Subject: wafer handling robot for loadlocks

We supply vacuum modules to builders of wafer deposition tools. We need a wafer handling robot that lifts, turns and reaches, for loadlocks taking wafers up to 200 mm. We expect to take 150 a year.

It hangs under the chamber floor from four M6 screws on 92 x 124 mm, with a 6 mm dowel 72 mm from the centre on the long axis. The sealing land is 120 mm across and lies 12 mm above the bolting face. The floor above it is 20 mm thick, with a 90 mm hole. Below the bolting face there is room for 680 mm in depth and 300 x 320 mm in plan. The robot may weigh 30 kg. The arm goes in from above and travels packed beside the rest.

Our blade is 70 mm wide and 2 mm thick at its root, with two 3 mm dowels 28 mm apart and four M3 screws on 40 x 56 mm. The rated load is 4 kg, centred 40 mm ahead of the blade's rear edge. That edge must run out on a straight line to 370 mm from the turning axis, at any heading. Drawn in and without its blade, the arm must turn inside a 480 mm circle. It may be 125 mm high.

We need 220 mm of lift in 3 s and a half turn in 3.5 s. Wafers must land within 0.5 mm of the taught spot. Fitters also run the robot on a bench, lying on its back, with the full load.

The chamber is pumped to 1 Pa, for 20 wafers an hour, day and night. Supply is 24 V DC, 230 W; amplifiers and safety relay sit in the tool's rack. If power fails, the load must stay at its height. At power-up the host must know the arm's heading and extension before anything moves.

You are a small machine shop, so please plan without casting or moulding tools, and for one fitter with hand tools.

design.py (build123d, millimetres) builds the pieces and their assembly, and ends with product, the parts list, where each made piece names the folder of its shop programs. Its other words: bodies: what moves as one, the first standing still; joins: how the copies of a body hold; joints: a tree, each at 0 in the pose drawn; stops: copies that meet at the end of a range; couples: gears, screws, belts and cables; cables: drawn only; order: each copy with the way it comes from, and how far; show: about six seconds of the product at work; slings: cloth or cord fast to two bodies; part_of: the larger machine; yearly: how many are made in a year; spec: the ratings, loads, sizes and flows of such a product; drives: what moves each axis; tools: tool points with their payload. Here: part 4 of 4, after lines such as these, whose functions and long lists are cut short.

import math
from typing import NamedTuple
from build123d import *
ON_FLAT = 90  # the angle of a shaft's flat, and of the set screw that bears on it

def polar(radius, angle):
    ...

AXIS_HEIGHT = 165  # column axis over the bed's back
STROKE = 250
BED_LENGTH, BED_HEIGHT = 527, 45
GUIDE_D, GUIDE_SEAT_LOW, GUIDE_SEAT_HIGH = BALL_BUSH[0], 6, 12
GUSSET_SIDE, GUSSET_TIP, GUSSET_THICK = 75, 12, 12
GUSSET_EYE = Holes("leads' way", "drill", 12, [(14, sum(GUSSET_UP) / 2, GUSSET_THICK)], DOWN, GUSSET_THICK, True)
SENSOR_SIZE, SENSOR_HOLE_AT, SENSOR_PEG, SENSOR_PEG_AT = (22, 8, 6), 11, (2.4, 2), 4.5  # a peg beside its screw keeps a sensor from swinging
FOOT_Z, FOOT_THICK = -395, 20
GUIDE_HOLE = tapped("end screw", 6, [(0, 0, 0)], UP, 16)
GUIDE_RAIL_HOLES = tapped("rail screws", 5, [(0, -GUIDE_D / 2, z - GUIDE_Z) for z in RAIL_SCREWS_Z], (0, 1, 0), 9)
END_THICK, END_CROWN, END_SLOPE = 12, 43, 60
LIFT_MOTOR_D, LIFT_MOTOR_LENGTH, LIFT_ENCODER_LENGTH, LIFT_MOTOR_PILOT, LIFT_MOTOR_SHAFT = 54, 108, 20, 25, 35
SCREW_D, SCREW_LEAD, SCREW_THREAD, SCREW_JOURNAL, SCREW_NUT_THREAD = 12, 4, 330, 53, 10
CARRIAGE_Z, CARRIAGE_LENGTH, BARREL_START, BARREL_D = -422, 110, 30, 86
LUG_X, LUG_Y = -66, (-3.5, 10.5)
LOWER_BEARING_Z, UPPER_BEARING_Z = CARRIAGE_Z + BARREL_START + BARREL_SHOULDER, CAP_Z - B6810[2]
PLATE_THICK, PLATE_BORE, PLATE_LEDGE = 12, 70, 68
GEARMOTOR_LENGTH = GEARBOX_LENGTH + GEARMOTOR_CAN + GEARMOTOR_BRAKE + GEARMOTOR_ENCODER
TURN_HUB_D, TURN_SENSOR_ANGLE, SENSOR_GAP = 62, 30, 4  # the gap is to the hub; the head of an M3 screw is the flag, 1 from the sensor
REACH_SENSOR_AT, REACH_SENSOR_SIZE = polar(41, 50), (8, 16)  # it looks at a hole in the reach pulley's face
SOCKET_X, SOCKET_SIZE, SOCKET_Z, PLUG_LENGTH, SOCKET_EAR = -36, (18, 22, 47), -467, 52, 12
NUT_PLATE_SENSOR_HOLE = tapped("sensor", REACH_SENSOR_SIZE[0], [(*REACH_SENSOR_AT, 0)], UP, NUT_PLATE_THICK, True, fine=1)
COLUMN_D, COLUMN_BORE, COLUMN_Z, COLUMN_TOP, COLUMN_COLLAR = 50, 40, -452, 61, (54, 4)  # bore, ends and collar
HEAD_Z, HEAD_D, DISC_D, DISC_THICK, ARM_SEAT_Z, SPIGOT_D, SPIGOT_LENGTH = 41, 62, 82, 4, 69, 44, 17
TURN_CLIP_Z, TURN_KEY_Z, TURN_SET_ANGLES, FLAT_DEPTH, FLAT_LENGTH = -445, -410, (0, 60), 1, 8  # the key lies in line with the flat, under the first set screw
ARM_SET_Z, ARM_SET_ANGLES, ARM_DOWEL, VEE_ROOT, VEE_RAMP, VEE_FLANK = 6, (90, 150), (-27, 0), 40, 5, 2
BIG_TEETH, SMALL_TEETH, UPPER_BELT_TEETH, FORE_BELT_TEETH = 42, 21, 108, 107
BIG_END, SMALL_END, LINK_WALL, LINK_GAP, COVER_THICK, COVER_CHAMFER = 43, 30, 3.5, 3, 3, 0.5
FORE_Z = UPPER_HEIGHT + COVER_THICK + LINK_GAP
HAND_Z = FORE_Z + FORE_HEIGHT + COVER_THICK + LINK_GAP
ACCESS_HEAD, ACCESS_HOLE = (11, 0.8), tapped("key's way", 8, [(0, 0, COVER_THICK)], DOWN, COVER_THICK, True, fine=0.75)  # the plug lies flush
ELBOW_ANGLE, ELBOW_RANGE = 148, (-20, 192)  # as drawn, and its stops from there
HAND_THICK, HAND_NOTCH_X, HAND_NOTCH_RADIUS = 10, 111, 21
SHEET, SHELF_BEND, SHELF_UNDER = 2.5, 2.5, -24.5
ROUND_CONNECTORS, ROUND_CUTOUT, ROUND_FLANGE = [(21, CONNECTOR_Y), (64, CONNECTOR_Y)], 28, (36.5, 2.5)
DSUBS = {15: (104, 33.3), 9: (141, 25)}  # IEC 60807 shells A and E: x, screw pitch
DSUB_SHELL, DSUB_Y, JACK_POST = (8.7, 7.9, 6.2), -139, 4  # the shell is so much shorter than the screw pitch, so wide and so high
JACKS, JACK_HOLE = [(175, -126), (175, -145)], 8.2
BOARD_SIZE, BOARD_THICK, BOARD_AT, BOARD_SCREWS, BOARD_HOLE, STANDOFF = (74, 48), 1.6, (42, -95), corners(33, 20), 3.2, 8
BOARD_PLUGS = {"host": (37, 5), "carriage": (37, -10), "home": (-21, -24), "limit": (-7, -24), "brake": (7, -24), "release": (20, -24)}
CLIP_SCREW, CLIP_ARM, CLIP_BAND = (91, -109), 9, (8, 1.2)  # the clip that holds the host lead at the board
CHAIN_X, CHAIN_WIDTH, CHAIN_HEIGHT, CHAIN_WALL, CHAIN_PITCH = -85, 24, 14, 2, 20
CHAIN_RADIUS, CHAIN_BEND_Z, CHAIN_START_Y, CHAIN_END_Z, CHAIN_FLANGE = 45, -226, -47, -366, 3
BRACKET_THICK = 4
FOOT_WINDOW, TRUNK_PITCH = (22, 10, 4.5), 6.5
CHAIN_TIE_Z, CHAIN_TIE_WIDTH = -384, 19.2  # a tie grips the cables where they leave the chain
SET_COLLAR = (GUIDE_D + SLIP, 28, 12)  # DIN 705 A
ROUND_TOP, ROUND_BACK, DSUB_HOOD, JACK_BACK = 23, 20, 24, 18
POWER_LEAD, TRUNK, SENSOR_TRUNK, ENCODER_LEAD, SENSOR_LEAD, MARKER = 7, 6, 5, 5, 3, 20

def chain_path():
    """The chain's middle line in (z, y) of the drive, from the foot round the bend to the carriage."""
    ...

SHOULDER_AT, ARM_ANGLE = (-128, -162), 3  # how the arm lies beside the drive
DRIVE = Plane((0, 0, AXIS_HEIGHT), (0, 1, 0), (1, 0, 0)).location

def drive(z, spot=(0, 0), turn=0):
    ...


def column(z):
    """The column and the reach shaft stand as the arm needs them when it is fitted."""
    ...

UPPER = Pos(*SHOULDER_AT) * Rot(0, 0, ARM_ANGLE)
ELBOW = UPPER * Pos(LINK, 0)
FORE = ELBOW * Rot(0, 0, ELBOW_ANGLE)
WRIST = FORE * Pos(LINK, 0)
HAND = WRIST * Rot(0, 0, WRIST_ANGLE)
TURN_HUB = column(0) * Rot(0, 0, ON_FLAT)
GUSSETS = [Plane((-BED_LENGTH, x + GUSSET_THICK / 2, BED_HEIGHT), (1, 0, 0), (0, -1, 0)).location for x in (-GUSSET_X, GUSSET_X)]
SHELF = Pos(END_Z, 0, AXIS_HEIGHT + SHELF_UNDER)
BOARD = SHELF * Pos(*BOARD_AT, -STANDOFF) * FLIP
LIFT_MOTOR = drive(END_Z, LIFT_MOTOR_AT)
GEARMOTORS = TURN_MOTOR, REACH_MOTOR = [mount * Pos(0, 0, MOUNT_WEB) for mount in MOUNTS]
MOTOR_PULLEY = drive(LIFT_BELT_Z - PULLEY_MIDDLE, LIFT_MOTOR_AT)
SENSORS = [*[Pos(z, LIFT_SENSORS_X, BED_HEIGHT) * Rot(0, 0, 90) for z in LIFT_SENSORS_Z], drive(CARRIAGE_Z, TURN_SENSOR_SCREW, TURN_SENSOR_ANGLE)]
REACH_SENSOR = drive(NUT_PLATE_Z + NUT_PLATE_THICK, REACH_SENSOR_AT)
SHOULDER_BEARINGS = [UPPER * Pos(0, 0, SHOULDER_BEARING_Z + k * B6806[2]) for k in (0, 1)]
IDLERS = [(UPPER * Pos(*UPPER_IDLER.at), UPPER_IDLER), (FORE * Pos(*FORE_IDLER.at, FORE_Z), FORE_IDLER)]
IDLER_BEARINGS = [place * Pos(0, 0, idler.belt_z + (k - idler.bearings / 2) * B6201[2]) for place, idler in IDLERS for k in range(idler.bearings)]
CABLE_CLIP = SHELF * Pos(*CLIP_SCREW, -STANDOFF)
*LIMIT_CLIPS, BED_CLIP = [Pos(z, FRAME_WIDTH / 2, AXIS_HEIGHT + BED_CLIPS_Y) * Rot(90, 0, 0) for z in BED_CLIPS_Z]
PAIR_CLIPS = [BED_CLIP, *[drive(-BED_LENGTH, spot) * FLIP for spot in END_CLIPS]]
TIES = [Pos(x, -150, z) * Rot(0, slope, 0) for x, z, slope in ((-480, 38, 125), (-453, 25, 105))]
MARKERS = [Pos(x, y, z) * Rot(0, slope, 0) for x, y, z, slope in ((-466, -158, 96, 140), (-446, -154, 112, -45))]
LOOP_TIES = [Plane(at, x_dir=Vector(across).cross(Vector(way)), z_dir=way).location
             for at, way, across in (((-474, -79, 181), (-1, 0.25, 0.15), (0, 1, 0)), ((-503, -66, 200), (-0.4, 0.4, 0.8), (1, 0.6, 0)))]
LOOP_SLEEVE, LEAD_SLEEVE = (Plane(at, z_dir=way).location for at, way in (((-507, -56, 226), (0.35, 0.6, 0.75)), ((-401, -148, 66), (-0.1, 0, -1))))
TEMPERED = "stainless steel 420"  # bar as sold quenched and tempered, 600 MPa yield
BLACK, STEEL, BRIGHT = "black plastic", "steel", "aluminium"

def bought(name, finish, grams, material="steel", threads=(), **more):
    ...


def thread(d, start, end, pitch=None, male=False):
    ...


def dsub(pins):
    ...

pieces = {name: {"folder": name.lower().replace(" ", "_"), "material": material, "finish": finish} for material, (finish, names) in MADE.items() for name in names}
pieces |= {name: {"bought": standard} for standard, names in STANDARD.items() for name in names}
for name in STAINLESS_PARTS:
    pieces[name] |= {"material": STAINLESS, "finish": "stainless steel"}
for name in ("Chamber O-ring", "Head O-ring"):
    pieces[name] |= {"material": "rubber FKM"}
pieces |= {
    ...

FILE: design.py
    "Access plug": bought("flat-head screw plug M8 x 0.75 x 3, slotted", BRIGHT, 0.5, "aluminium",
                          [thread(ACCESS_HOLE.d, (0, 0, -ACCESS_HEAD[1]), (0, 0, -COVER_THICK), ACCESS_HOLE.pitch, True)]),
    "Stop pin": bought("hardened dowel pin 4 m6 x 12, stainless, ISO 8734", "stainless steel", 1.2, TEMPERED),
    "Shim": bought("shim ring DIN 988, 19 x 26 x 0.5", STEEL, 1),
    "Guide shaft": bought("linear guide shaft 16 h6, hardened and ground, cut to length, one end tapped M6, four radial M5 for a support rail", "polished steel", 850,
                          threads=[thread(GUIDE_HOLE.d, (0, 0, 0), (0, 0, GUIDE_HOLE.depth)),
                                   *(thread(GUIDE_RAIL_HOLES.d, (x, y, z), (x, y + GUIDE_RAIL_HOLES.depth, z)) for x, y, z in GUIDE_RAIL_HOLES.spots)]),
    "Ball bush": bought("linear ball bush 16 x 28 x 37, open, 774 N", STEEL, 55.2, "bearing steel"),
    "Stop collar": bought("set collar DIN 705 A, 16 x 28 x 12", "blackened steel", 37,
                          threads=[thread(6, (0, SET_COLLAR[1] / 2, SET_COLLAR[2] / 2), (0, GUIDE_D / 2, SET_COLLAR[2] / 2))]),
    "Column seal": bought("lip seal FKM, sprung, for sliding and turning, 50 x 60 x 7", "black rubber", 7, "rubber FKM"),
    "Shaft seal": bought("rotary pressure lip seal FKM, sprung, 5 bar, 30 x 37 x 4", "black rubber", 2, "rubber FKM"),
    "Shoulder ring": bought("bore snap ring SB 42, 1.5 thick, groove 43.2 x 1.6, stainless", "stainless steel", 3.2, "stainless spring steel 301", flexible=True),
    "Bush ring": bought("bore snap ring SB 60, 1.5 thick, groove 61.8 x 1.6", STEEL, 4.7, "spring steel", flexible=True),
    "Column circlip": bought("shaft circlip DIN 471 50 x 2, groove 47 x 2.15", "blackened steel", 9.8, "spring steel", flexible=True),
    "Shaft bearing ring": bought("bore snap ring SB 42, 1.5 thick, groove 43.2 x 1.6", STEEL, 3.2, "spring steel", flexible=True),
    "Key": bought("parallel key DIN6885 A 3 x 3 x 10, steel C45", STEEL, 0.7),
    "Long key": bought("parallel key DIN6885 A 3 x 3 x 25, steel C45", STEEL, 1.7),
    "Wide key": bought("parallel key DIN6885 A 4 x 4 x 10, steel C45", STEEL, 1.1),
    "Column key": bought("parallel key DIN6885 A 6 x 6 x 28, steel C45", STEEL, 7.5),
    "Standoff": bought("hexagon spacer M3 x 8, tapped through, brass", "brass", 1.3, "brass", [thread(3, (0, 0, 0), (0, 0, STANDOFF))]),
    "Jack post": bought("D-sub jack post M3, 4 high, stud 6", STEEL, 0.8, threads=[thread(3, (0, 0, 0), (0, 0, -6), male=True)]),
    "Sensor": bought("inductive proximity sensor 22 x 8 x 6, with locating peg, 2 mm on all metals, 24 V NPN, with lead", BLACK, 3, "PBT-GF30"),
    "Reach sensor": bought("inductive proximity sensor M8 x 1 x 16, flush, 2 mm on all metals, 24 V NPN, with lead", STEEL, 6,
                           threads=[thread(REACH_SENSOR_SIZE[0], (0, 0, 0), (0, 0, -REACH_SENSOR_SIZE[1]), NUT_PLATE_SENSOR_HOLE.pitch, True)]),
    "Reach sensor nut": bought("thin nut M8 x 1", STEEL, 3, threads=[thread(REACH_SENSOR_SIZE[0], (0, 0, 0), (0, 0, 4), NUT_PLATE_SENSOR_HOLE.pitch)]),
    "Cable chain": bought("cable chain 24 x 14, pitch 20, radius 45, with end brackets", BLACK, 70, "PA6-GF30", flexible=True),
    "Round connector": bought("circular connector CPC shell 17, 16-way, flange mount, 13 A", BLACK, 22, "PA6"),
    "Carriage encoder connector": dsub(15),
    "Lift encoder connector": dsub(9),
    "Brake jack": bought("panel jack 4 mm, insulated, 10 A", "red plastic", 5, "PA6", [thread(8, (0, 0, 0), (0, 0, -12), 0.75, True)]),
    "Jack nut": bought("panel nut M8 x 0.75, brass", "brass", 3, "brass", [thread(8, (0, 0, 0), (0, 0, 4), 0.75)]),
    "Grommet": bought("split strain relief grommet for three cables, 22 x 10", "black rubber", 1.5, "rubber NBR"),
    "Cable clip": bought("nylon P-clip 6 mm, 8 wide, M3", BLACK, 0.6, "PA6"),
    "Lead clip": bought("nylon P-clip 3 mm, 8 wide, M3", BLACK, 0.4, "PA6"),
    "Cable tie": bought("nylon cable tie, 2.5 wide", "#9fb2c4 plastic", 0.2, "PA6", flexible=True),
    "Chain tie": bought("nylon cable tie, 2.5 wide, black", BLACK, 0.2, "PA6", flexible=True),
    "Loop tie": bought("nylon cable tie, 2.5 wide, white", "white plastic", 0.2, "PA6", flexible=True),
    "Trunk sleeve": bought("heat-shrink marking sleeve for 6 mm cable, 20 long", "white plastic", 0.3, "PVC", flexible=True),
    "Lead sleeve": bought("heat-shrink marking sleeve for 5 mm cable, 20 long", "white plastic", 0.2, "PVC", flexible=True),
    "Cable marker": bought("nylon flag tie, 20 x 20", "white plastic", 0.6, "PA6", flexible=True),
    "Carriage socket": bought("rectangular connector 24-way, 5 A, socket with mounting ear", "white plastic", 14, "PA6"),
    "Carriage plug": bought("rectangular connector 24-way, 5 A, latching plug with hood", "#8fa3ad plastic", 16, "PA6"),
}


def copies(name, *numbers):
    """One copy, or those from the first number to the last."""
    return [f"{name}-{k}" for k in range(numbers[0], numbers[-1] + 1)]


def each(first, last, *names):
    return [copy for name in names for copy in copies(name, first, last)]


def single(*names):
    return each(1, 1, *names)


def gearmotor(k):
    return each(k, k, "Gearbox", "Gearmotor", "Gearmotor brake", "Gearmotor encoder")


def bearing(name, k):
    return [f"{name} outer-{k}", f"{name} inner-{k}"]


def rotor(k):
    return each(k, k, "Gearmotor shaft", "Long key", "Drive pulley", "Drive pulley screw", "Drive flange", "Pulley bearing inner") + copies("Drive flange screw", 3 * k - 2, 3 * k)


bodies = {
    "frame": single("Bed"),
    "screw": single("Ball screw", "Brake rotor", "Screw pulley", "Screw nut", "Key", "Wide key") + copies("Screw bearing inner", 1, 2),
    "lift rotor": single("Lift motor shaft", "Motor pulley", "Motor pulley screw"),
    "carriage": [*single("Carriage", "Bearing spacer", "Bearing cap", "Carriage plate", "Turn mount", "Reach mount", "Tension pin", "Tension screw", "Pull screw",
                         "Turn belt", "Reach belt", "Nut plate", "Ball nut", "Reach sensor", "Reach sensor nut", "Chain bracket", "Chain tie", "Trunk sleeve",
                         "Carriage socket", "Socket screw", "Carriage plug", "Earth screw"),
                 *gearmotor(1), *gearmotor(2), *each(3, 3, "Sensor", "Sensor screw"), *copies("Gearmotor screw", 1, 8), *copies("Mount washer", 1, 9),
                 *copies("Plate screw", 1, 8), *copies("Bush set screw", 1, 6),
                 *each(1, 2, "Stop sleeve", "Column bearing outer", "Pulley bearing outer", "Plate dowel", "Nut post", "Bracket screw", "Chain end screw", "Loop tie"),
                 *each(1, 4, "Ball bush", "Cap screw", "Turn mount screw", "Reach mount screw", "Ball nut screw", "Nut post washer", "Nut post screw")],
    "turn rotor": rotor(1),
    "reach rotor": rotor(2),
    "column": [*single("Column", "Turn pulley", "Column key", "Column circlip", "Column head", "Head set screw", "Head clamp screw", "Head O-ring",
                       "Head dowel", "Home flag", "Shaft bearing outer", "Shaft bearing ring", "Shaft bush"), *each(1, 2, "Shaft seal", "Column set screw", "Column bearing inner")],
    "reach shaft": [*single("Reach shaft", "Drive nose", "Reach pulley", "Taper bush", "Shaft bearing inner"), *copies("Taper bush screw", 1, 4)],
    "upper arm": [*single("Upper arm", "Upper cover", "Access plug", "Upper belt", "Elbow post", "Post dowel", "Elbow spacer", "Elbow pulley", "Post washer",
                          "Post clamp screw", "Upper idler post", "Idler screw", "Idler jack screw", "Shoulder ring"),
                  "Wide key-2", *each(1, 2, "Arm clamp screw", "Shoulder bearing outer"),
                  *each(1, 3, "Arm bearing inner", "Idler bearing inner"), *copies("Post screw", 1, 4), *copies("Cover screw", 1, 6)],
    "shoulder pulley": [*single("Shoulder pulley", "Draw screw"), *each(1, 2, "Drive pin", "Shoulder bearing inner")],
    "upper idler": copies("Idler bearing outer", 1, 3),
    "forearm": [*single("Forearm", "Forearm cover", "Forearm belt", "Elbow sleeve", "Hub dowel", "Stop pin", "Wrist post", "Wrist spacer", "Forearm idler post"),
                *each(2, 2, "Post washer", "Post clamp screw", "Idler screw", "Idler jack screw"), "Idler bearing inner-4",
                *copies("Sleeve screw", 1, 4), *copies("Cover screw", 7, 8), *copies("Post screw", 5, 8), *copies("Arm bearing outer", 1, 3), *copies("Arm bearing inner", 4, 5)],
    "forearm idler": ["Idler bearing outer-4"],
    "hand": [*single("Wrist hub", "Hand", "Hand back"), *copies("Hand screw", 1, 4), *copies("Hand back screw", 1, 2), *copies("Arm bearing outer", 4, 5)],
}
PRESSED = {
    "Bed-1": copies("Bed dowel", 1, 4),
    "Carriage-1": copies("Plate dowel", 1, 2),
    "Seal collar-1": ["Column bush-1", *copies("Column seal", 1, 2), "Chamber O-ring-1"],  # the O-ring holds by its stretch
    "Chain foot-1": ["Grommet-1"],
    "Carriage socket-1": ["Carriage plug-1"],  # the plug latches
    "Carriage plate-1": ["Tension pin-1"],
    "Drive pulley-1": ["Pulley bearing inner-1"],
    "Drive pulley-2": ["Pulley bearing inner-2"],
    "Column-1": ["Shaft bearing outer-1", "Shaft bush-1"],
    "Reach shaft-1": ["Shaft bearing inner-1"],
    "Column head-1": ["Head dowel-1", *copies("Shaft seal", 1, 2)],
    "Upper arm-1": copies("Shoulder bearing outer", 1, 2),
    "Shoulder pulley-1": copies("Drive pin", 1, 2),
    "Upper idler post-1": copies("Idler bearing inner", 1, 3),
    "Forearm idler post-1": ["Idler bearing inner-4"],
    "Elbow post-1": ["Post dowel-1"],
    "Elbow sleeve-1": [*copies("Arm bearing outer", 1, 3), "Hub dowel-1"],
    "Forearm-1": ["Stop pin-1"],
    "Wrist hub-1": copies("Arm bearing outer", 4, 5),
}
joins = [[copy, seat, "press"] for seat, pressed in PRESSED.items() for copy in pressed]
joins += [["Drive nose-1", "Reach shaft-1", "weld"], ["Column head-1", "Column-1", "clamp"], ["Taper bush-1", "Reach shaft-1", "clamp"]]

ALONG, BACK, ACROSS, NEAR, ABOVE, BELOW = [1, 0, 0], [-1, 0, 0], [0, 1, 0], [0, -1, 0], [0, 0, 1], [0, 0, -1]
TURN_RANGE, REACH_RANGE = 210, (-8, 94)  # a straight run turns the column by 60 degrees, and every heading needs one

FIT_SLIDE, FIT_CLEAR, FIT_SWING, FIT_TURN = ARM_SEAT_Z - SHOULDER_AT[0] - SHOULDER_AT[1] + AXIS_HEIGHT, 600, -45, -240
FITTED = {"fit.turn": FIT_TURN, "fit.slide": FIT_SLIDE}


def point(place):
    return [round(v, 3) for v in place.position]


def hinge(name, on, moves, place, axis, **more):
    return {"name": name, "type": "hinge", "on": on, "moves": moves, "at": point(place), "axis": axis, **more}


joints = [
    {"name": "lift", "type": "slide", "on": "frame", "moves": "carriage", "at": point(drive(CARRIAGE_Z)), "axis": ALONG, "range": [0, STROKE], "after": FITTED},
    hinge("screw", "frame", "screw", drive(-BED_LENGTH), ALONG),
    hinge("lift rotor", "frame", "lift rotor", LIFT_MOTOR, ALONG),
    hinge("turn", "carriage", "column", drive(UPPER_BEARING_Z), ALONG, range=[-TURN_RANGE, TURN_RANGE], after=FITTED),
    hinge("turn rotor", "carriage", "turn rotor", TURN_MOTOR, ALONG),
    hinge("reach", "column", "reach shaft", drive(COLUMN_TOP), ALONG, range=list(REACH_RANGE), after=FITTED),
    hinge("reach rotor", "carriage", "reach rotor", REACH_MOTOR, ALONG),
    # No axis of the robot, but the fitter's move that sets the arm on the column's head.
    {"name": "fit", "type": "turn-slide", "on": "column", "moves": "upper arm", "at": [SHOULDER_AT[0], 0, AXIS_HEIGHT - SHOULDER_AT[1]],
     "axis": ALONG, "about": [1, 1, 1], "range": {"slide": [0, FIT_CLEAR], "turn": [FIT_TURN, 0]},
     "after": {"fit.turn": FIT_SWING, "fit.slide": FIT_CLEAR}, "loose": True},
    hinge("shoulder pulley", "upper arm", "shoulder pulley", SHOULDER_BEARINGS[1], ABOVE),
    hinge("elbow", "upper arm", "forearm", ELBOW * Pos(0, 0, FORE_Z), ABOVE, range=list(ELBOW_RANGE)),
    hinge("wrist", "forearm", "hand", WRIST * Pos(0, 0, HAND_Z), ABOVE, range=[-angle * SMALL_TEETH / BIG_TEETH for angle in ELBOW_RANGE[::-1]]),
    hinge("upper idler", "upper arm", "upper idler", IDLER_BEARINGS[1], ABOVE),
    hinge("forearm idler", "forearm", "forearm idler", IDLER_BEARINGS[3], ABOVE),
]
couples = [
    {"follows": "screw", "drive": "lift", "ratio": -360 / SCREW_LEAD, "between": ["Ball screw-1", "Ball nut-1"], "unit": True},
    {"follows": "lift rotor", "drive": "screw", "between": ["Motor pulley-1", "Screw pulley-1"], "belt": "Lift belt-1"},
    {"follows": "turn rotor", "drive": "turn", "between": ["Drive pulley-1", "Turn pulley-1"], "belt": "Turn belt-1"},
    # The reach rotor follows the sum of reach and turn
    {"follows": "reach rotor", "drive": "reach", "between": ["Drive pulley-2", "Reach pulley-1"], "belt": "Reach belt-1"},
    {"follows": "shoulder pulley", "drive": "reach", "ratio": 1, "between": ["Drive pin-1", "Drive nose-1"]},
    {"follows": "elbow", "drive": "shoulder pulley", "ratio": BIG_TEETH / SMALL_TEETH, "between": ["Elbow sleeve-1", "Shoulder pulley-1"], "belt": "Upper belt-1"},
    {"follows": "wrist", "drive": "elbow", "ratio": -SMALL_TEETH / BIG_TEETH, "between": ["Wrist hub-1", "Elbow pulley-1"], "belt": "Forearm belt-1"},
    {"follows": "upper idler", "drive": "shoulder pulley", "between": ["Idler bearing outer-2", "Shoulder pulley-1"], "belt": "Upper belt-1", "crossed": True},
    {"follows": "forearm idler", "drive": "wrist", "between": ["Idler bearing outer-4", "Wrist hub-1"], "belt": "Forearm belt-1", "crossed": True},
]
# Lift: 0.25 N m x 2 x 0.95 on a lead of 4 at 0.9. Turn and reach: 12 N m x 64 / 26 x 0.95. The amplifiers' current limits set the peaks.
# At 28 N m the three high-torque belts carry 28 to 29 N on a mm of width, and the elbow's two lower bearings 1 kN of the 2.3 kN that they bear.
# The belts have no play. The gearheads' 3 arcmin are 0.16 mm of heading and 0.26 mm of extension when a move is reversed, so the host comes to each station
# from one side; the seals' friction then keeps the same flanks loaded.
drives = [
    {"joint": "lift", "by": ["Lift motor-1", "Lift motor shaft-1"], "rated": 670, "peak": 890, "speed": 100, "brake": True},
    {"joint": "turn", "by": ["Gearbox-1", "Gearmotor shaft-1"], "rated": 28, "peak": 35, "speed": 63, "brake": True},
    {"joint": "reach", "by": ["Gearbox-2", "Gearmotor shaft-2"], "rated": 28, "peak": 35, "speed": 63, "with": "turn", "brake": True},
]


def put(names, way=None, travel=30, **more):
    return {"put": [names] if isinstance(names, str) else names, **({"from": [round(v, 4) for v in way], "travel": travel} if way else {}), **more}


def group(name, way, travel, *steps):
    return [{"group": name, "steps": list(steps)}, put(f"@{name}", way, travel)]


def laid(name):
    return put(name, in_place="wound")  # an endless belt is slipped over its pulleys while they are moved together, then tightened


def outward(place, angle):
    """The way out of a radial hole."""
    return tuple((place * Pos(*polar(1, angle))).position - place.position)


def set_screws(name, first, place, angles, travel=12):
    return [put(f"{name}-{first + k}", outward(place, angle), travel) for k, angle in enumerate(angles)]


def gearmotor_steps(mount, k):
    place = GEARMOTORS[k - 1]
    return [put([*gearmotor(k), f"Gearmotor shaft-{k}"]), put(f"Long key-{k}", outward(place, 0), 10), put(mount, BACK, 50),
            put(copies("Gearmotor screw", 4 * k - 3, 4 * k), BACK, 15),
            *group(f"drive pulley {k}", BACK, 30, put(f"Drive pulley-{k}"), put(bearing("Pulley bearing", k), ALONG, 10)),
            *set_screws("Drive pulley screw", k, place, [0], 15)]


def flange_steps(k):
    return [put(f"Drive flange-{k}", BACK, 15), put(copies("Drive flange screw", 3 * k - 2, 3 * k), BACK, 15)]


def hub_steps(hub, spacer, lower, upper):
    """Bearings go into an arm's hub from each end, up to the land between them."""
    return [put(hub), *(put(bearing("Arm bearing", k), BELOW) for k in lower), put(spacer, ABOVE, 50), put(bearing("Arm bearing", upper), ABOVE)]


def idler_steps(post, k, bearings, link):
    """The idler goes in while its belt is slack; its jack screw tightens the belt before the post is clamped."""
    return [*group(f"idler {k}", ABOVE, 45, put(post), *(put(bearing("Idler bearing", n), ABOVE, 35) for n in bearings)),
            *set_screws("Idler jack screw", k, link, [90 * IDLERS[k - 1][1].side], 20), put(f"Idler screw-{k}", BELOW, 20)]


carriage_steps = [
    put("Carriage-1"), put(copies("Ball bush", 1, 2), ALONG, 100), put(copies("Ball bush", 3, 4), ALONG, 60), put(copies("Stop sleeve", 1, 2), ALONG),
    put(copies("Bush set screw", 1, 3), NEAR, 10), put(copies("Bush set screw", 4, 6), ACROSS, 10), put(copies("Plate dowel", 1, 2), BACK),
    put(bearing("Column bearing", 1), ALONG, 85), put("Bearing spacer-1", ALONG, 80), put(bearing("Column bearing", 2), ALONG),
    put("Column-1", ALONG, 210), put("Bearing cap-1", ALONG, 390), put(copies("Cap screw", 1, 4), ALONG), put("Column key-1", outward(TURN_HUB, 0), 15),
    *group("plate", BACK, 160, put("Carriage plate-1"), put("Tension pin-1", BACK), put("Sensor-3", ALONG), put("Sensor screw-3", ALONG),
           put("Carriage socket-1", ABOVE), put("Socket screw-1", ABOVE), *group("turn motor", ALONG, 45, *gearmotor_steps("Turn mount-1", 1)),
           put(copies("Mount washer", 1, 4), BACK), put(copies("Turn mount screw", 1, 4), BACK)),
    put(copies("Plate screw", 1, 8), BACK),
    *group("turn pulley", BACK, 70, put("Turn pulley-1"), *set_screws("Home flag", 1, column(0), [TURN_SENSOR_ANGLE])),
    put("Column circlip-1", BACK), *set_screws("Column set screw", 1, TURN_HUB, TURN_SET_ANGLES), put("Turn belt-1", BACK), *flange_steps(1),
    put(bearing("Shaft bearing", 1), BACK), put("Shaft bearing ring-1", BACK),
    *group("reach shaft", ALONG, 550, put("Reach shaft-1"), put("Drive nose-1", ALONG)), put("Shaft bush-1", ALONG, 40),
    *group("reach pulley", BACK, 30, put("Reach pulley-1"), put("Taper bush-1", BACK), put(copies("Taper bush screw", 1, 4), BACK)),
    *group("reach motor", BACK, 165, *gearmotor_steps("Reach mount-1", 2), put("Earth screw-1", outward(REACH_MOTOR, 180))),
    put(copies("Mount washer", 5, 8), BACK), put(copies("Reach mount screw", 1, 4), BACK, 35),
    put("Reach belt-1", BACK), *flange_steps(2), put("Tension screw-1", outward(REACH_MOTOR, 90)),
    put(copies("Nut post", 1, 2), BACK), put(copies("Nut post washer", 1, 2), ALONG, 10), put(copies("Nut post screw", 1, 2), ALONG, 20),
    *group("ball screw", BACK, 350, put("Nut plate-1"), put("Reach sensor-1", BACK), put("Reach sensor nut-1", BACK), put(single("Ball screw", "Ball nut"), BACK, 330),
           put(copies("Ball nut screw", 1, 4), BACK), put("Wide key-1", ACROSS, 10)),
    put(copies("Nut post washer", 3, 4), BACK), put(copies("Nut post screw", 3, 4), BACK),
    put("Chain bracket-1", ABOVE), put(copies("Bracket screw", 1, 2), ABOVE), put("Carriage plug-1", ALONG),
]
shelf_steps = [
    put("Shelf-1"), put(copies("Round connector", 1, 2), ABOVE), put(copies("Connector screw", 1, 8), ABOVE), put(copies("Connector nut", 1, 8), BELOW),
    put(single("Carriage encoder connector", "Lift encoder connector"), BELOW), put(copies("Jack post", 1, 4), ABOVE),
    put(copies("Brake jack", 1, 2), ABOVE), put(copies("Jack nut", 1, 2), BELOW), put(copies("Standoff", 1, 5), BELOW), put(copies("Standoff screw", 1, 5), ABOVE),
    put("Junction board-1", BELOW), put(copies("Board screw", 1, 4), BELOW), put("Cable clip-1", BELOW), put("Clip screw-1", BELOW),
]
arm_steps = [
    put("Upper arm-1"), *set_screws("Arm clamp screw", 1, UPPER, ARM_SET_ANGLES, 25), *(put(bearing("Shoulder bearing", k), BELOW, 40) for k in (2, 1)),
    put("Shoulder ring-1", BELOW), *group("shoulder", ABOVE, 45, put("Shoulder pulley-1"), put(copies("Drive pin", 1, 2), BELOW), put("Draw screw-1", ABOVE, 40)),
    *group("elbow post", ABOVE, 45, put("Elbow post-1"), put("Post dowel-1", BELOW)), put(copies("Post screw", 1, 4), BELOW, 25), put("Upper belt-1", ABOVE, 70),
    *group("elbow", ABOVE, 70, *hub_steps("Elbow sleeve-1", "Elbow spacer-1", (2, 1), 3), put("Hub dowel-1", ABOVE)), *idler_steps("Upper idler post-1", 1, (1, 2, 3), UPPER),
    put("Upper cover-1", ABOVE, 40), put(copies("Cover screw", 1, 6), ABOVE), put("Access plug-1", ABOVE),
    *group("forearm", ABOVE, 40, put("Forearm-1"), put("Stop pin-1", BELOW), put("Wrist post-1", ABOVE), put(copies("Post screw", 5, 8), BELOW, 25)),
    put(copies("Sleeve screw", 1, 4), ABOVE), put("Wide key-2", path=[[round(3 * v, 2) for v in outward(UPPER, 0)], [0, 0, 25]]), put("Elbow pulley-1", ABOVE),
    put("Post washer-1", ABOVE), put("Post clamp screw-1", ABOVE), put("Forearm belt-1", ABOVE),
    *group("wrist", ABOVE, 30, *hub_steps("Wrist hub-1", "Wrist spacer-1", (4,), 5)), put("Post washer-2", ABOVE), put("Post clamp screw-2", ABOVE),
    *idler_steps("Forearm idler post-1", 2, (4,), FORE), put("Forearm cover-1", ABOVE), put(copies("Cover screw", 7, 8), ABOVE),
    put("Hand-1", ABOVE), put(copies("Hand screw", 1, 4), ABOVE), put("Hand back-1", ABOVE), put(copies("Hand back screw", 1, 2), ABOVE),
]
order = [
    put("Bed-1"), put(copies("Bed dowel", 1, 2), ALONG), put(copies("Bed dowel", 3, 4), BACK), put("Chain foot-1", ABOVE), put(copies("Foot screw", 1, 2), BELOW, 55),
    put(copies("Sensor", 1, 2), ABOVE), put(copies("Sensor screw", 1, 2), ABOVE), put("Flange-1", ALONG), put(copies("Flange screw", 1, 4), ALONG, 45),
    put(copies("Shaft rail", 1, 2), ABOVE, 50), put(copies("Guide shaft", 1, 2), BACK, 550), put(copies("Rail screw", 1, 8), BELOW, 45),
    *group("carriage", BACK, 640, *carriage_steps), put("Mount washer-9", BELOW), put("Pull screw-1", BELOW, 75),
    put(copies("Stop collar", 1, 2), BACK, 105), put(copies("Stop collar screw", 1, 2), ABOVE, 10),
    *group("end", BACK, 80, put("End plate-1"), put("Bearing cup-1", BACK), put(copies("Cup screw", 1, 3), BACK, 60), put("Shim-1", ALONG),
           put(bearing("Screw bearing", 2), ALONG), put(bearing("Screw bearing", 1), ALONG),
           put(single("Brake", "Brake rotor"), ALONG), put(copies("Brake screw", 1, 3), ALONG, 40),
           put(copies("Cable clip", 3, 4), ALONG), put(copies("Lead clip screw", 5, 6), ALONG)),
    put(copies("End plate screw", 1, 4), BACK), put(copies("Guide screw", 1, 2), BACK),
    put("End gusset-1", NEAR), put("End gusset-2", ACROSS), put(copies("Gusset screw", 1, 4), BACK), put(copies("Gusset foot screw", 1, 4), BELOW, 55),
    put([*copies("Lead clip", 1, 3), "Cable clip-2"], ACROSS), put(copies("Lead clip screw", 1, 4), ACROSS),
    put("Key-1", path=[[0, 2.5, 0], [-45, 0, 0]]), put("Screw pulley-1", BACK, 50), put("Screw nut-1", BACK),
    *group("lift motor", BACK, 150, put("Motor plate-1"), put(single("Lift motor", "Lift encoder", "Lift motor shaft"), ALONG, 45),
           put(copies("Lift motor screw", 1, 4), BACK), put("Motor pulley-1", BACK), *set_screws("Motor pulley screw", 1, MOTOR_PULLEY, [ON_FLAT])),
    put(copies("Motor plate washer", 1, 3), BACK), put(copies("Motor plate screw", 1, 3), BACK), laid("Lift belt-1"),
    *group("seal collar", ALONG, 100, put("Seal collar-1"), put("Column seal-2", BACK, 40), put("Column seal-1", BACK, 40), put("Column bush-1", BACK),
           put("Bush ring-1", BACK), put("Chamber O-ring-1", ALONG)),
    put(copies("Collar screw", 1, 3), path=[[-40, 0, 0], [0, 0, 150]]), put("Collar screw-4", path=[[-40, 0, 0], [0, -150, 0]]),
    *group("head", ALONG, 60, put("Column head-1"), put("Shaft seal-2", BACK, 40), put("Shaft seal-1", BACK, 40), put("Head O-ring-1", BACK), put("Head dowel-1", ALONG)),
    *set_screws("Head set screw", 1, column(0), [ON_FLAT]), put("Head clamp screw-1", outward(column(0), 90)),
    *group("shelf", NEAR, 130, *shelf_steps), put(copies("Shelf screw", 1, 2), outward(DRIVE, 90 + END_SLOPE)), put("Shelf screw-3", ABOVE),
    put("Cable chain-1", in_place="threaded"),  # it is laid in its loop, with the trunks in it
    put(copies("Chain foot screw", 1, 2), ALONG), put(copies("Chain end screw", 1, 2), ABOVE), put("Grommet-1", BACK, 10),
    put([*each(1, 2, "Cable tie", "Cable marker", "Loop tie"), "Chain tie-1"], in_place="tied"), put(single("Trunk sleeve", "Lead sleeve"), in_place="threaded"),
    *group("arm", NEAR, 220, *arm_steps),
]


# Supply, all from the host's rack, where the amplifiers, their fuses and the two-channel stop relay are. The relay cuts the motor rail and the brake outputs.
#   Motor rail, 24 V, 9 A, 12 A peak: round connector 1 (13 A a pin).
#     Lift motor, 4.5 A, limited to 6 A: lift amplifier, by its own lead (2 x 1.5 mm2).
#     Turn and reach motors, 2.2 A, limited to 2.8 A each: their amplifiers, by the power trunk (4 x 0.75 mm2), chain, carriage socket and plug (5 A a pin).
#   Control rail, 24 V, 1 A: round connector 2, by the host lead to the junction board; a 200 mA fuse there feeds the sensors.
#     Brake, 0.46 A: the host's brake output, by the board and the brake lead. 24 V on the red jacks releases it by hand.
#     A 40 V suppressor diode across its coil lets it close quickly when the relay opens.
#     Turn and reach brakes, 0.21 A each, with the same diodes: a second brake output of the host, by the board, the sensor trunk (6 x 0.14 mm2), carriage socket and plug.
#     Lift home and limit sensors: host inputs, by their leads, in clips on the bed and the end plate, and the board.
#     Turn and reach home sensors, which check the encoders: host inputs, by the sensor trunk and the board. The turn sensor's lead joins the plug, the reach sensor's the socket.
#   Encoder rail, 5 V, 0.4 A: the D-sub connectors.
#     Lift encoder: lift counter, by its lead to the 9-way. Turn and reach encoders: their SSI inputs, by the plug and the encoder trunk to the 15-way.
#     These two are absolute over many turns, so the host knows heading and extension at power-up without a move, and gives "arm retracted" to the slit valve.
# The leads end in plugs at the board, the motors and the encoders, which are not drawn
def cable(d, finish, on_frame, on_carriage=()):
    points = [("frame", Vector(p)) for p in on_frame] + [("carriage", Vector(p)) for p in on_carriage]
    ways = [(b - a).normalized() for (_, a), (_, b) in zip(points, points[1:])]
    ways = [(before + after).normalized() for before, after in zip([ways[0], *ways], [*ways, ways[-1]])]
    return {"d": d, "finish": finish, "through": [[body, [round(v, 1) for v in p], [round(v, 2) for v in way]] for (body, p), way in zip(points, ways)]}


def trunk(d, side, lead):
    """From the shelf through grommet, chain and tie, and round the belts to the carriage socket."""
    side *= TRUNK_PITCH
    y, path = CHAIN_X + side, chain_path()
    grommet = [(FOOT_Z + z, y, AXIS_HEIGHT + CHAIN_START_Y) for z in (-8, -2, 6, 12)]
    chain = [(p.X, y, AXIS_HEIGHT + p.Y) for p in (path @ (k / 14) for k in range(15))]
    tie = [(CHAIN_TIE_Z + z, y, AXIS_HEIGHT + LUG_Y[1] + BRACKET_THICK + CHAIN_WALL + TRUNK / 2 + 0.1) for z in (5, -6)]
    crown = threaded(LOOP_SLEEVE, half=MARKER / 2) if side < 0 else [(-494 + side, -46, 230 - side / 2)]
    rise = [(-435, y + 1, 182), *(spot for place in LOOP_TIES for spot in threaded(place, side, 2)), *crown, (SOCKET_Z - 10, SOCKET_X + side / 2, 243), (SOCKET_Z, SOCKET_X + side / 2, 244)]
    return cable(d, HARNESS, [*lead, *grommet, *chain[:8]], [*chain[8:], *tie, *rise])


def threaded(place, side=0, half=5):
    """The straight stretch of a cable in a tie or marker."""
    return [point(place * Pos(0, side, z)) for z in (-half, half)]


def tied(side):
    return [spot for place in TIES for spot in threaded(place, side * POWER_LEAD / 2)]


def clipped(clip, d, side=0):
    """The straight stretch of a cable in a clip."""
    return threaded(clip * Pos(0, CLIP_ARM, -d / 2 - CLIP_BAND[1]) * Rot(0, -90, 0), side)


def paired(side):
    """The lift sensors' leads run side by side from the bed's last clip, through the far gusset and across the end plate."""
    side *= SENSOR_LEAD / 2
    bed, *end = (clipped(clip, TRUNK, way * side) for clip, way in zip(PAIR_CLIPS, (1, -1, -1)))
    x, y, _ = GUSSET_EYE.spots[0]
    eye = [point(GUSSETS[1] * Pos(x, y + side, z)) for z in (0, GUSSET_THICK)]
    return [*bed, (-504 + side, 73, 44 + side), (-513, 82 + side, 62), (-513, 79 + side, 80 + side), *eye, (-518, 41, 86 + side), *end[0], *end[1]]


def board_plug(name, out=0, aside=0):
    x, y = BOARD_PLUGS[name]
    way = (1, 0) if x == BOARD_SIZE[0] / 2 else (0, -1)
    return point(BOARD * Pos(x + out * way[0] + aside, y + out * way[1], BOARD_THICK + 3))


HARNESS, THIN_LEAD = "#26262a plastic", "black plastic"
POWER_PINS, CONTROL_PINS = (Vector(point(SHELF * Pos(*spot, SHEET - ROUND_BACK))) for spot in ROUND_CONNECTORS)
HOOD_15, HOOD_9 = (point(SHELF * Pos(DSUBS[pins][0], DSUB_Y, -DSUB_HOOD)) for pins in (15, 9))
JACK_TAILS = [point(SHELF * Pos(*spot, SHEET - JACK_BACK)) for spot in JACKS]
SENSOR_TAILS = [point(place * Pos(SENSOR_SIZE[0] - SENSOR_HOLE_AT, 0, SENSOR_SIZE[2] / 2)) for place in SENSORS]
TURN_TAIL, REACH_TAIL = (point(place * Pos(0, 0, GEARMOTOR_LENGTH)) for place in GEARMOTORS)
REACH_SENSOR_TAIL = Vector(point(REACH_SENSOR * Pos(0, 0, -REACH_SENSOR_SIZE[1])))
LIFT_TAIL = point(LIFT_MOTOR * Pos(0, -LIFT_MOTOR_D / 2, LIFT_MOTOR_LENGTH - 8))
LIFT_ENCODER_TAIL = point(LIFT_MOTOR * Pos(0, 0, LIFT_MOTOR_LENGTH + LIFT_ENCODER_LENGTH))
PLUG_TAIL = Vector(point(drive(SOCKET_Z + SOCKET_SIZE[2] + PLUG_LENGTH, (SOCKET_X, PLATE_LEDGE + SOCKET_SIZE[1] / 2))))
cables = [
    # lift motor, then the power, encoder and sensor trunks
    cable(POWER_LEAD, HARNESS, [POWER_PINS + (-3, 2, 0), (-520, -140, 100), (-508, -146, 66), *tied(1), (-430, -143, 24), (-418, -128, 31), (-424, -112, 40),
                                (-438, -107, 48), LIFT_TAIL]),
    trunk(TRUNK, -1, [POWER_PINS + (3, -4, 0), (-515, -147, 100), (-506, -153, 66), *tied(-1), (-431, -154, 26), (-418, -155, 44), (-420, -155, 70),
                      (-430, -154, 94), *threaded(MARKERS[1]), (-457, -143, 121), (-456, -118, 120), (-444, -98, 119), (-424, -92, 118)]),
    trunk(TRUNK, 1, [HOOD_15, (-436, -143, 96), (-444, -144, 68), (-462, -138, 50), (-468, -112, 40), (-456, -82, 54), (-448, -72, 90), (-432, -77, 114)]),
    trunk(SENSOR_TRUNK, 0, [board_plug("carriage"), board_plug("carriage", 15), (-425, -85, 121)]),
    # host lead, lift encoder, brake, lift sensors and the release jacks
    cable(TRUNK, HARNESS, [CONTROL_PINS, (-476, -147, 108), *threaded(MARKERS[0]), (-448, -163, 74), (-432, -166, 54), (-414, -165, 52), (-408, -160, 74),
                           (-413, -150, 100), (-416, -124, 122), (-428, -104, 128), *clipped(CABLE_CLIP, TRUNK), board_plug("host")]),
    cable(ENCODER_LEAD, HARNESS, [HOOD_9, (-398, -145, 96), *threaded(LEAD_SLEEVE, half=MARKER / 2), (-403, -136, 36), (-392, -118, 42), (-384, -110, 66), (-394, -107, 85), LIFT_ENCODER_TAIL]),
    cable(3, THIN_LEAD, [board_plug("brake"), board_plug("brake", 12), (-494, -42, 132), (-504, -33, 138), (-512, -31, 143)]),
    cable(SENSOR_LEAD, THIN_LEAD, [SENSOR_TAILS[0], (-419, 85, 47), (-431, 92, 45), (-445, 86, 42), (-460, 74, 39), *paired(1), (-520, -48, 122), board_plug("home", 10), board_plug("home")]),
    cable(SENSOR_LEAD, THIN_LEAD, [SENSOR_TAILS[1], (-69, 85, 46), (-81, 91, 42), (-93, 82, 39), (-103, 71, 37),
                                   *(spot for clip in LIMIT_CLIPS for spot in clipped(clip, SENSOR_LEAD)), *paired(-1), (-514, -47, 116), board_plug("limit", 10), board_plug("limit")]),
    *[cable(2, finish, [tail, (-363, tail[1] - 2, 100), (-372, -138 - 8 * k, 62), (-392, -134 - 6 * k, 28), (-420, -96, 22 + 4 * k), (-456, -76, 52 + 4 * k),
                        (-472 + 3 * k, -70, 86), (-478 + 3 * k, -53, 114), board_plug("release", 11, 3 * k - 1), board_plug("release", 0, 3 * k - 1)])
      for k, (tail, finish) in enumerate(zip(JACK_TAILS, ("red plastic", "#c8a028 plastic")))],
    # on the carriage: reach motor, turn motor, turn sensor and reach sensor
    cable(4, THIN_LEAD, [], [PLUG_TAIL, (-354, -32, 240), (-350, -16, 230), (-366, -5, 228), (-384, -5, 238), (-390, 0, 256), (-382, 12, 268), (-364, 25, 271),
                             (-345, 39, 269), (-307, 48, 263), (-297, 44, 254), (-297, 31, 248), REACH_TAIL]),
    cable(4, THIN_LEAD, [], [PLUG_TAIL + (0, 0, -5), (-354, -30, 230), (-356, -6, 215), (-376, 24, 210), (-372, 56, 190), (-360, 63, 164), (-340, 54, 133), (-286, 42, 104),
                             (-269, 26, 93), (-272, 7, 89), TURN_TAIL]),
    cable(3, THIN_LEAD, [], [PLUG_TAIL + (0, 4, 3), (-357, -24, 241), (-362, -12, 226), (-378, -2, 217), (-398, 14, 215), (-412, 36, 220), (-418, 54, 218),
                             (-419, 57, 205), SENSOR_TAILS[2]]),
    cable(3, THIN_LEAD, [], [(SOCKET_Z, SOCKET_X + 6, 250), (-479, -24, 248), (-492, 0, 238), (-508, 22, 220), REACH_SENSOR_TAIL + (-12, 0, 6), REACH_SENSOR_TAIL]),
]


def stretch(reach, heading=0):
    """The hand runs on a straight line when the column turns against the reach shaft."""
    return {"reach": reach, "turn": heading - reach}


product = {
    "name": "Wafer handling loadlock robot",
    "yearly": 150,
    "part_of": "vacuum loadlock of a wafer deposition tool",
    "pieces": pieces,
    "bodies": bodies,
    "joins": joins,
    "joints": joints,
    "couples": couples,
    "stops": [{"joint": "lift", "at": 0, "between": ["Carriage plate-1", "Stop collar-1"]}, {"joint": "lift", "at": STROKE, "between": ["Stop sleeve-1", "Flange-1"]},
              *({"joint": "elbow", "at": angle, "between": ["Stop pin-1", "Upper cover-1"]} for angle in ELBOW_RANGE)],
    "slings": [["Cable chain-1", "frame", "carriage"]],  # the chain rolls at its own radius and is never taut
    "drives": drives,
    "tools": [{"on": "Hand-1", "at": point(HAND * Pos(HAND_NOTCH_X - HAND_NOTCH_RADIUS, 0, HAND_Z + HAND_THICK)), "payload_kg": 4}],
    "cables": cables,
    "order": order,
    "show": [{"move": {"fit.turn": FIT_SWING}, "seconds": 0.5}, {"move": {"fit.turn": FIT_TURN / 2, "fit.slide": FIT_CLEAR}, "seconds": 0.7},
             {"move": {"fit.turn": FIT_TURN}, "seconds": 0.6}, {"move": {"fit.slide": FIT_SLIDE}, "seconds": 0.4},
             {"move": {"lift": 200, **stretch(16, 180)}, "seconds": 1.2}, {"move": stretch(90, 180), "seconds": 0.8}, {"move": {"lift": 225}, "seconds": 0.3},
             {"move": stretch(16, 180), "seconds": 0.8}, {"move": {"lift": 40, **stretch(16, 100)}, "seconds": 1}, {"move": stretch(90, 100), "seconds": 0.8}],
    "spec": {"grams": 24300, "volts": 24, "watts": 230},
}
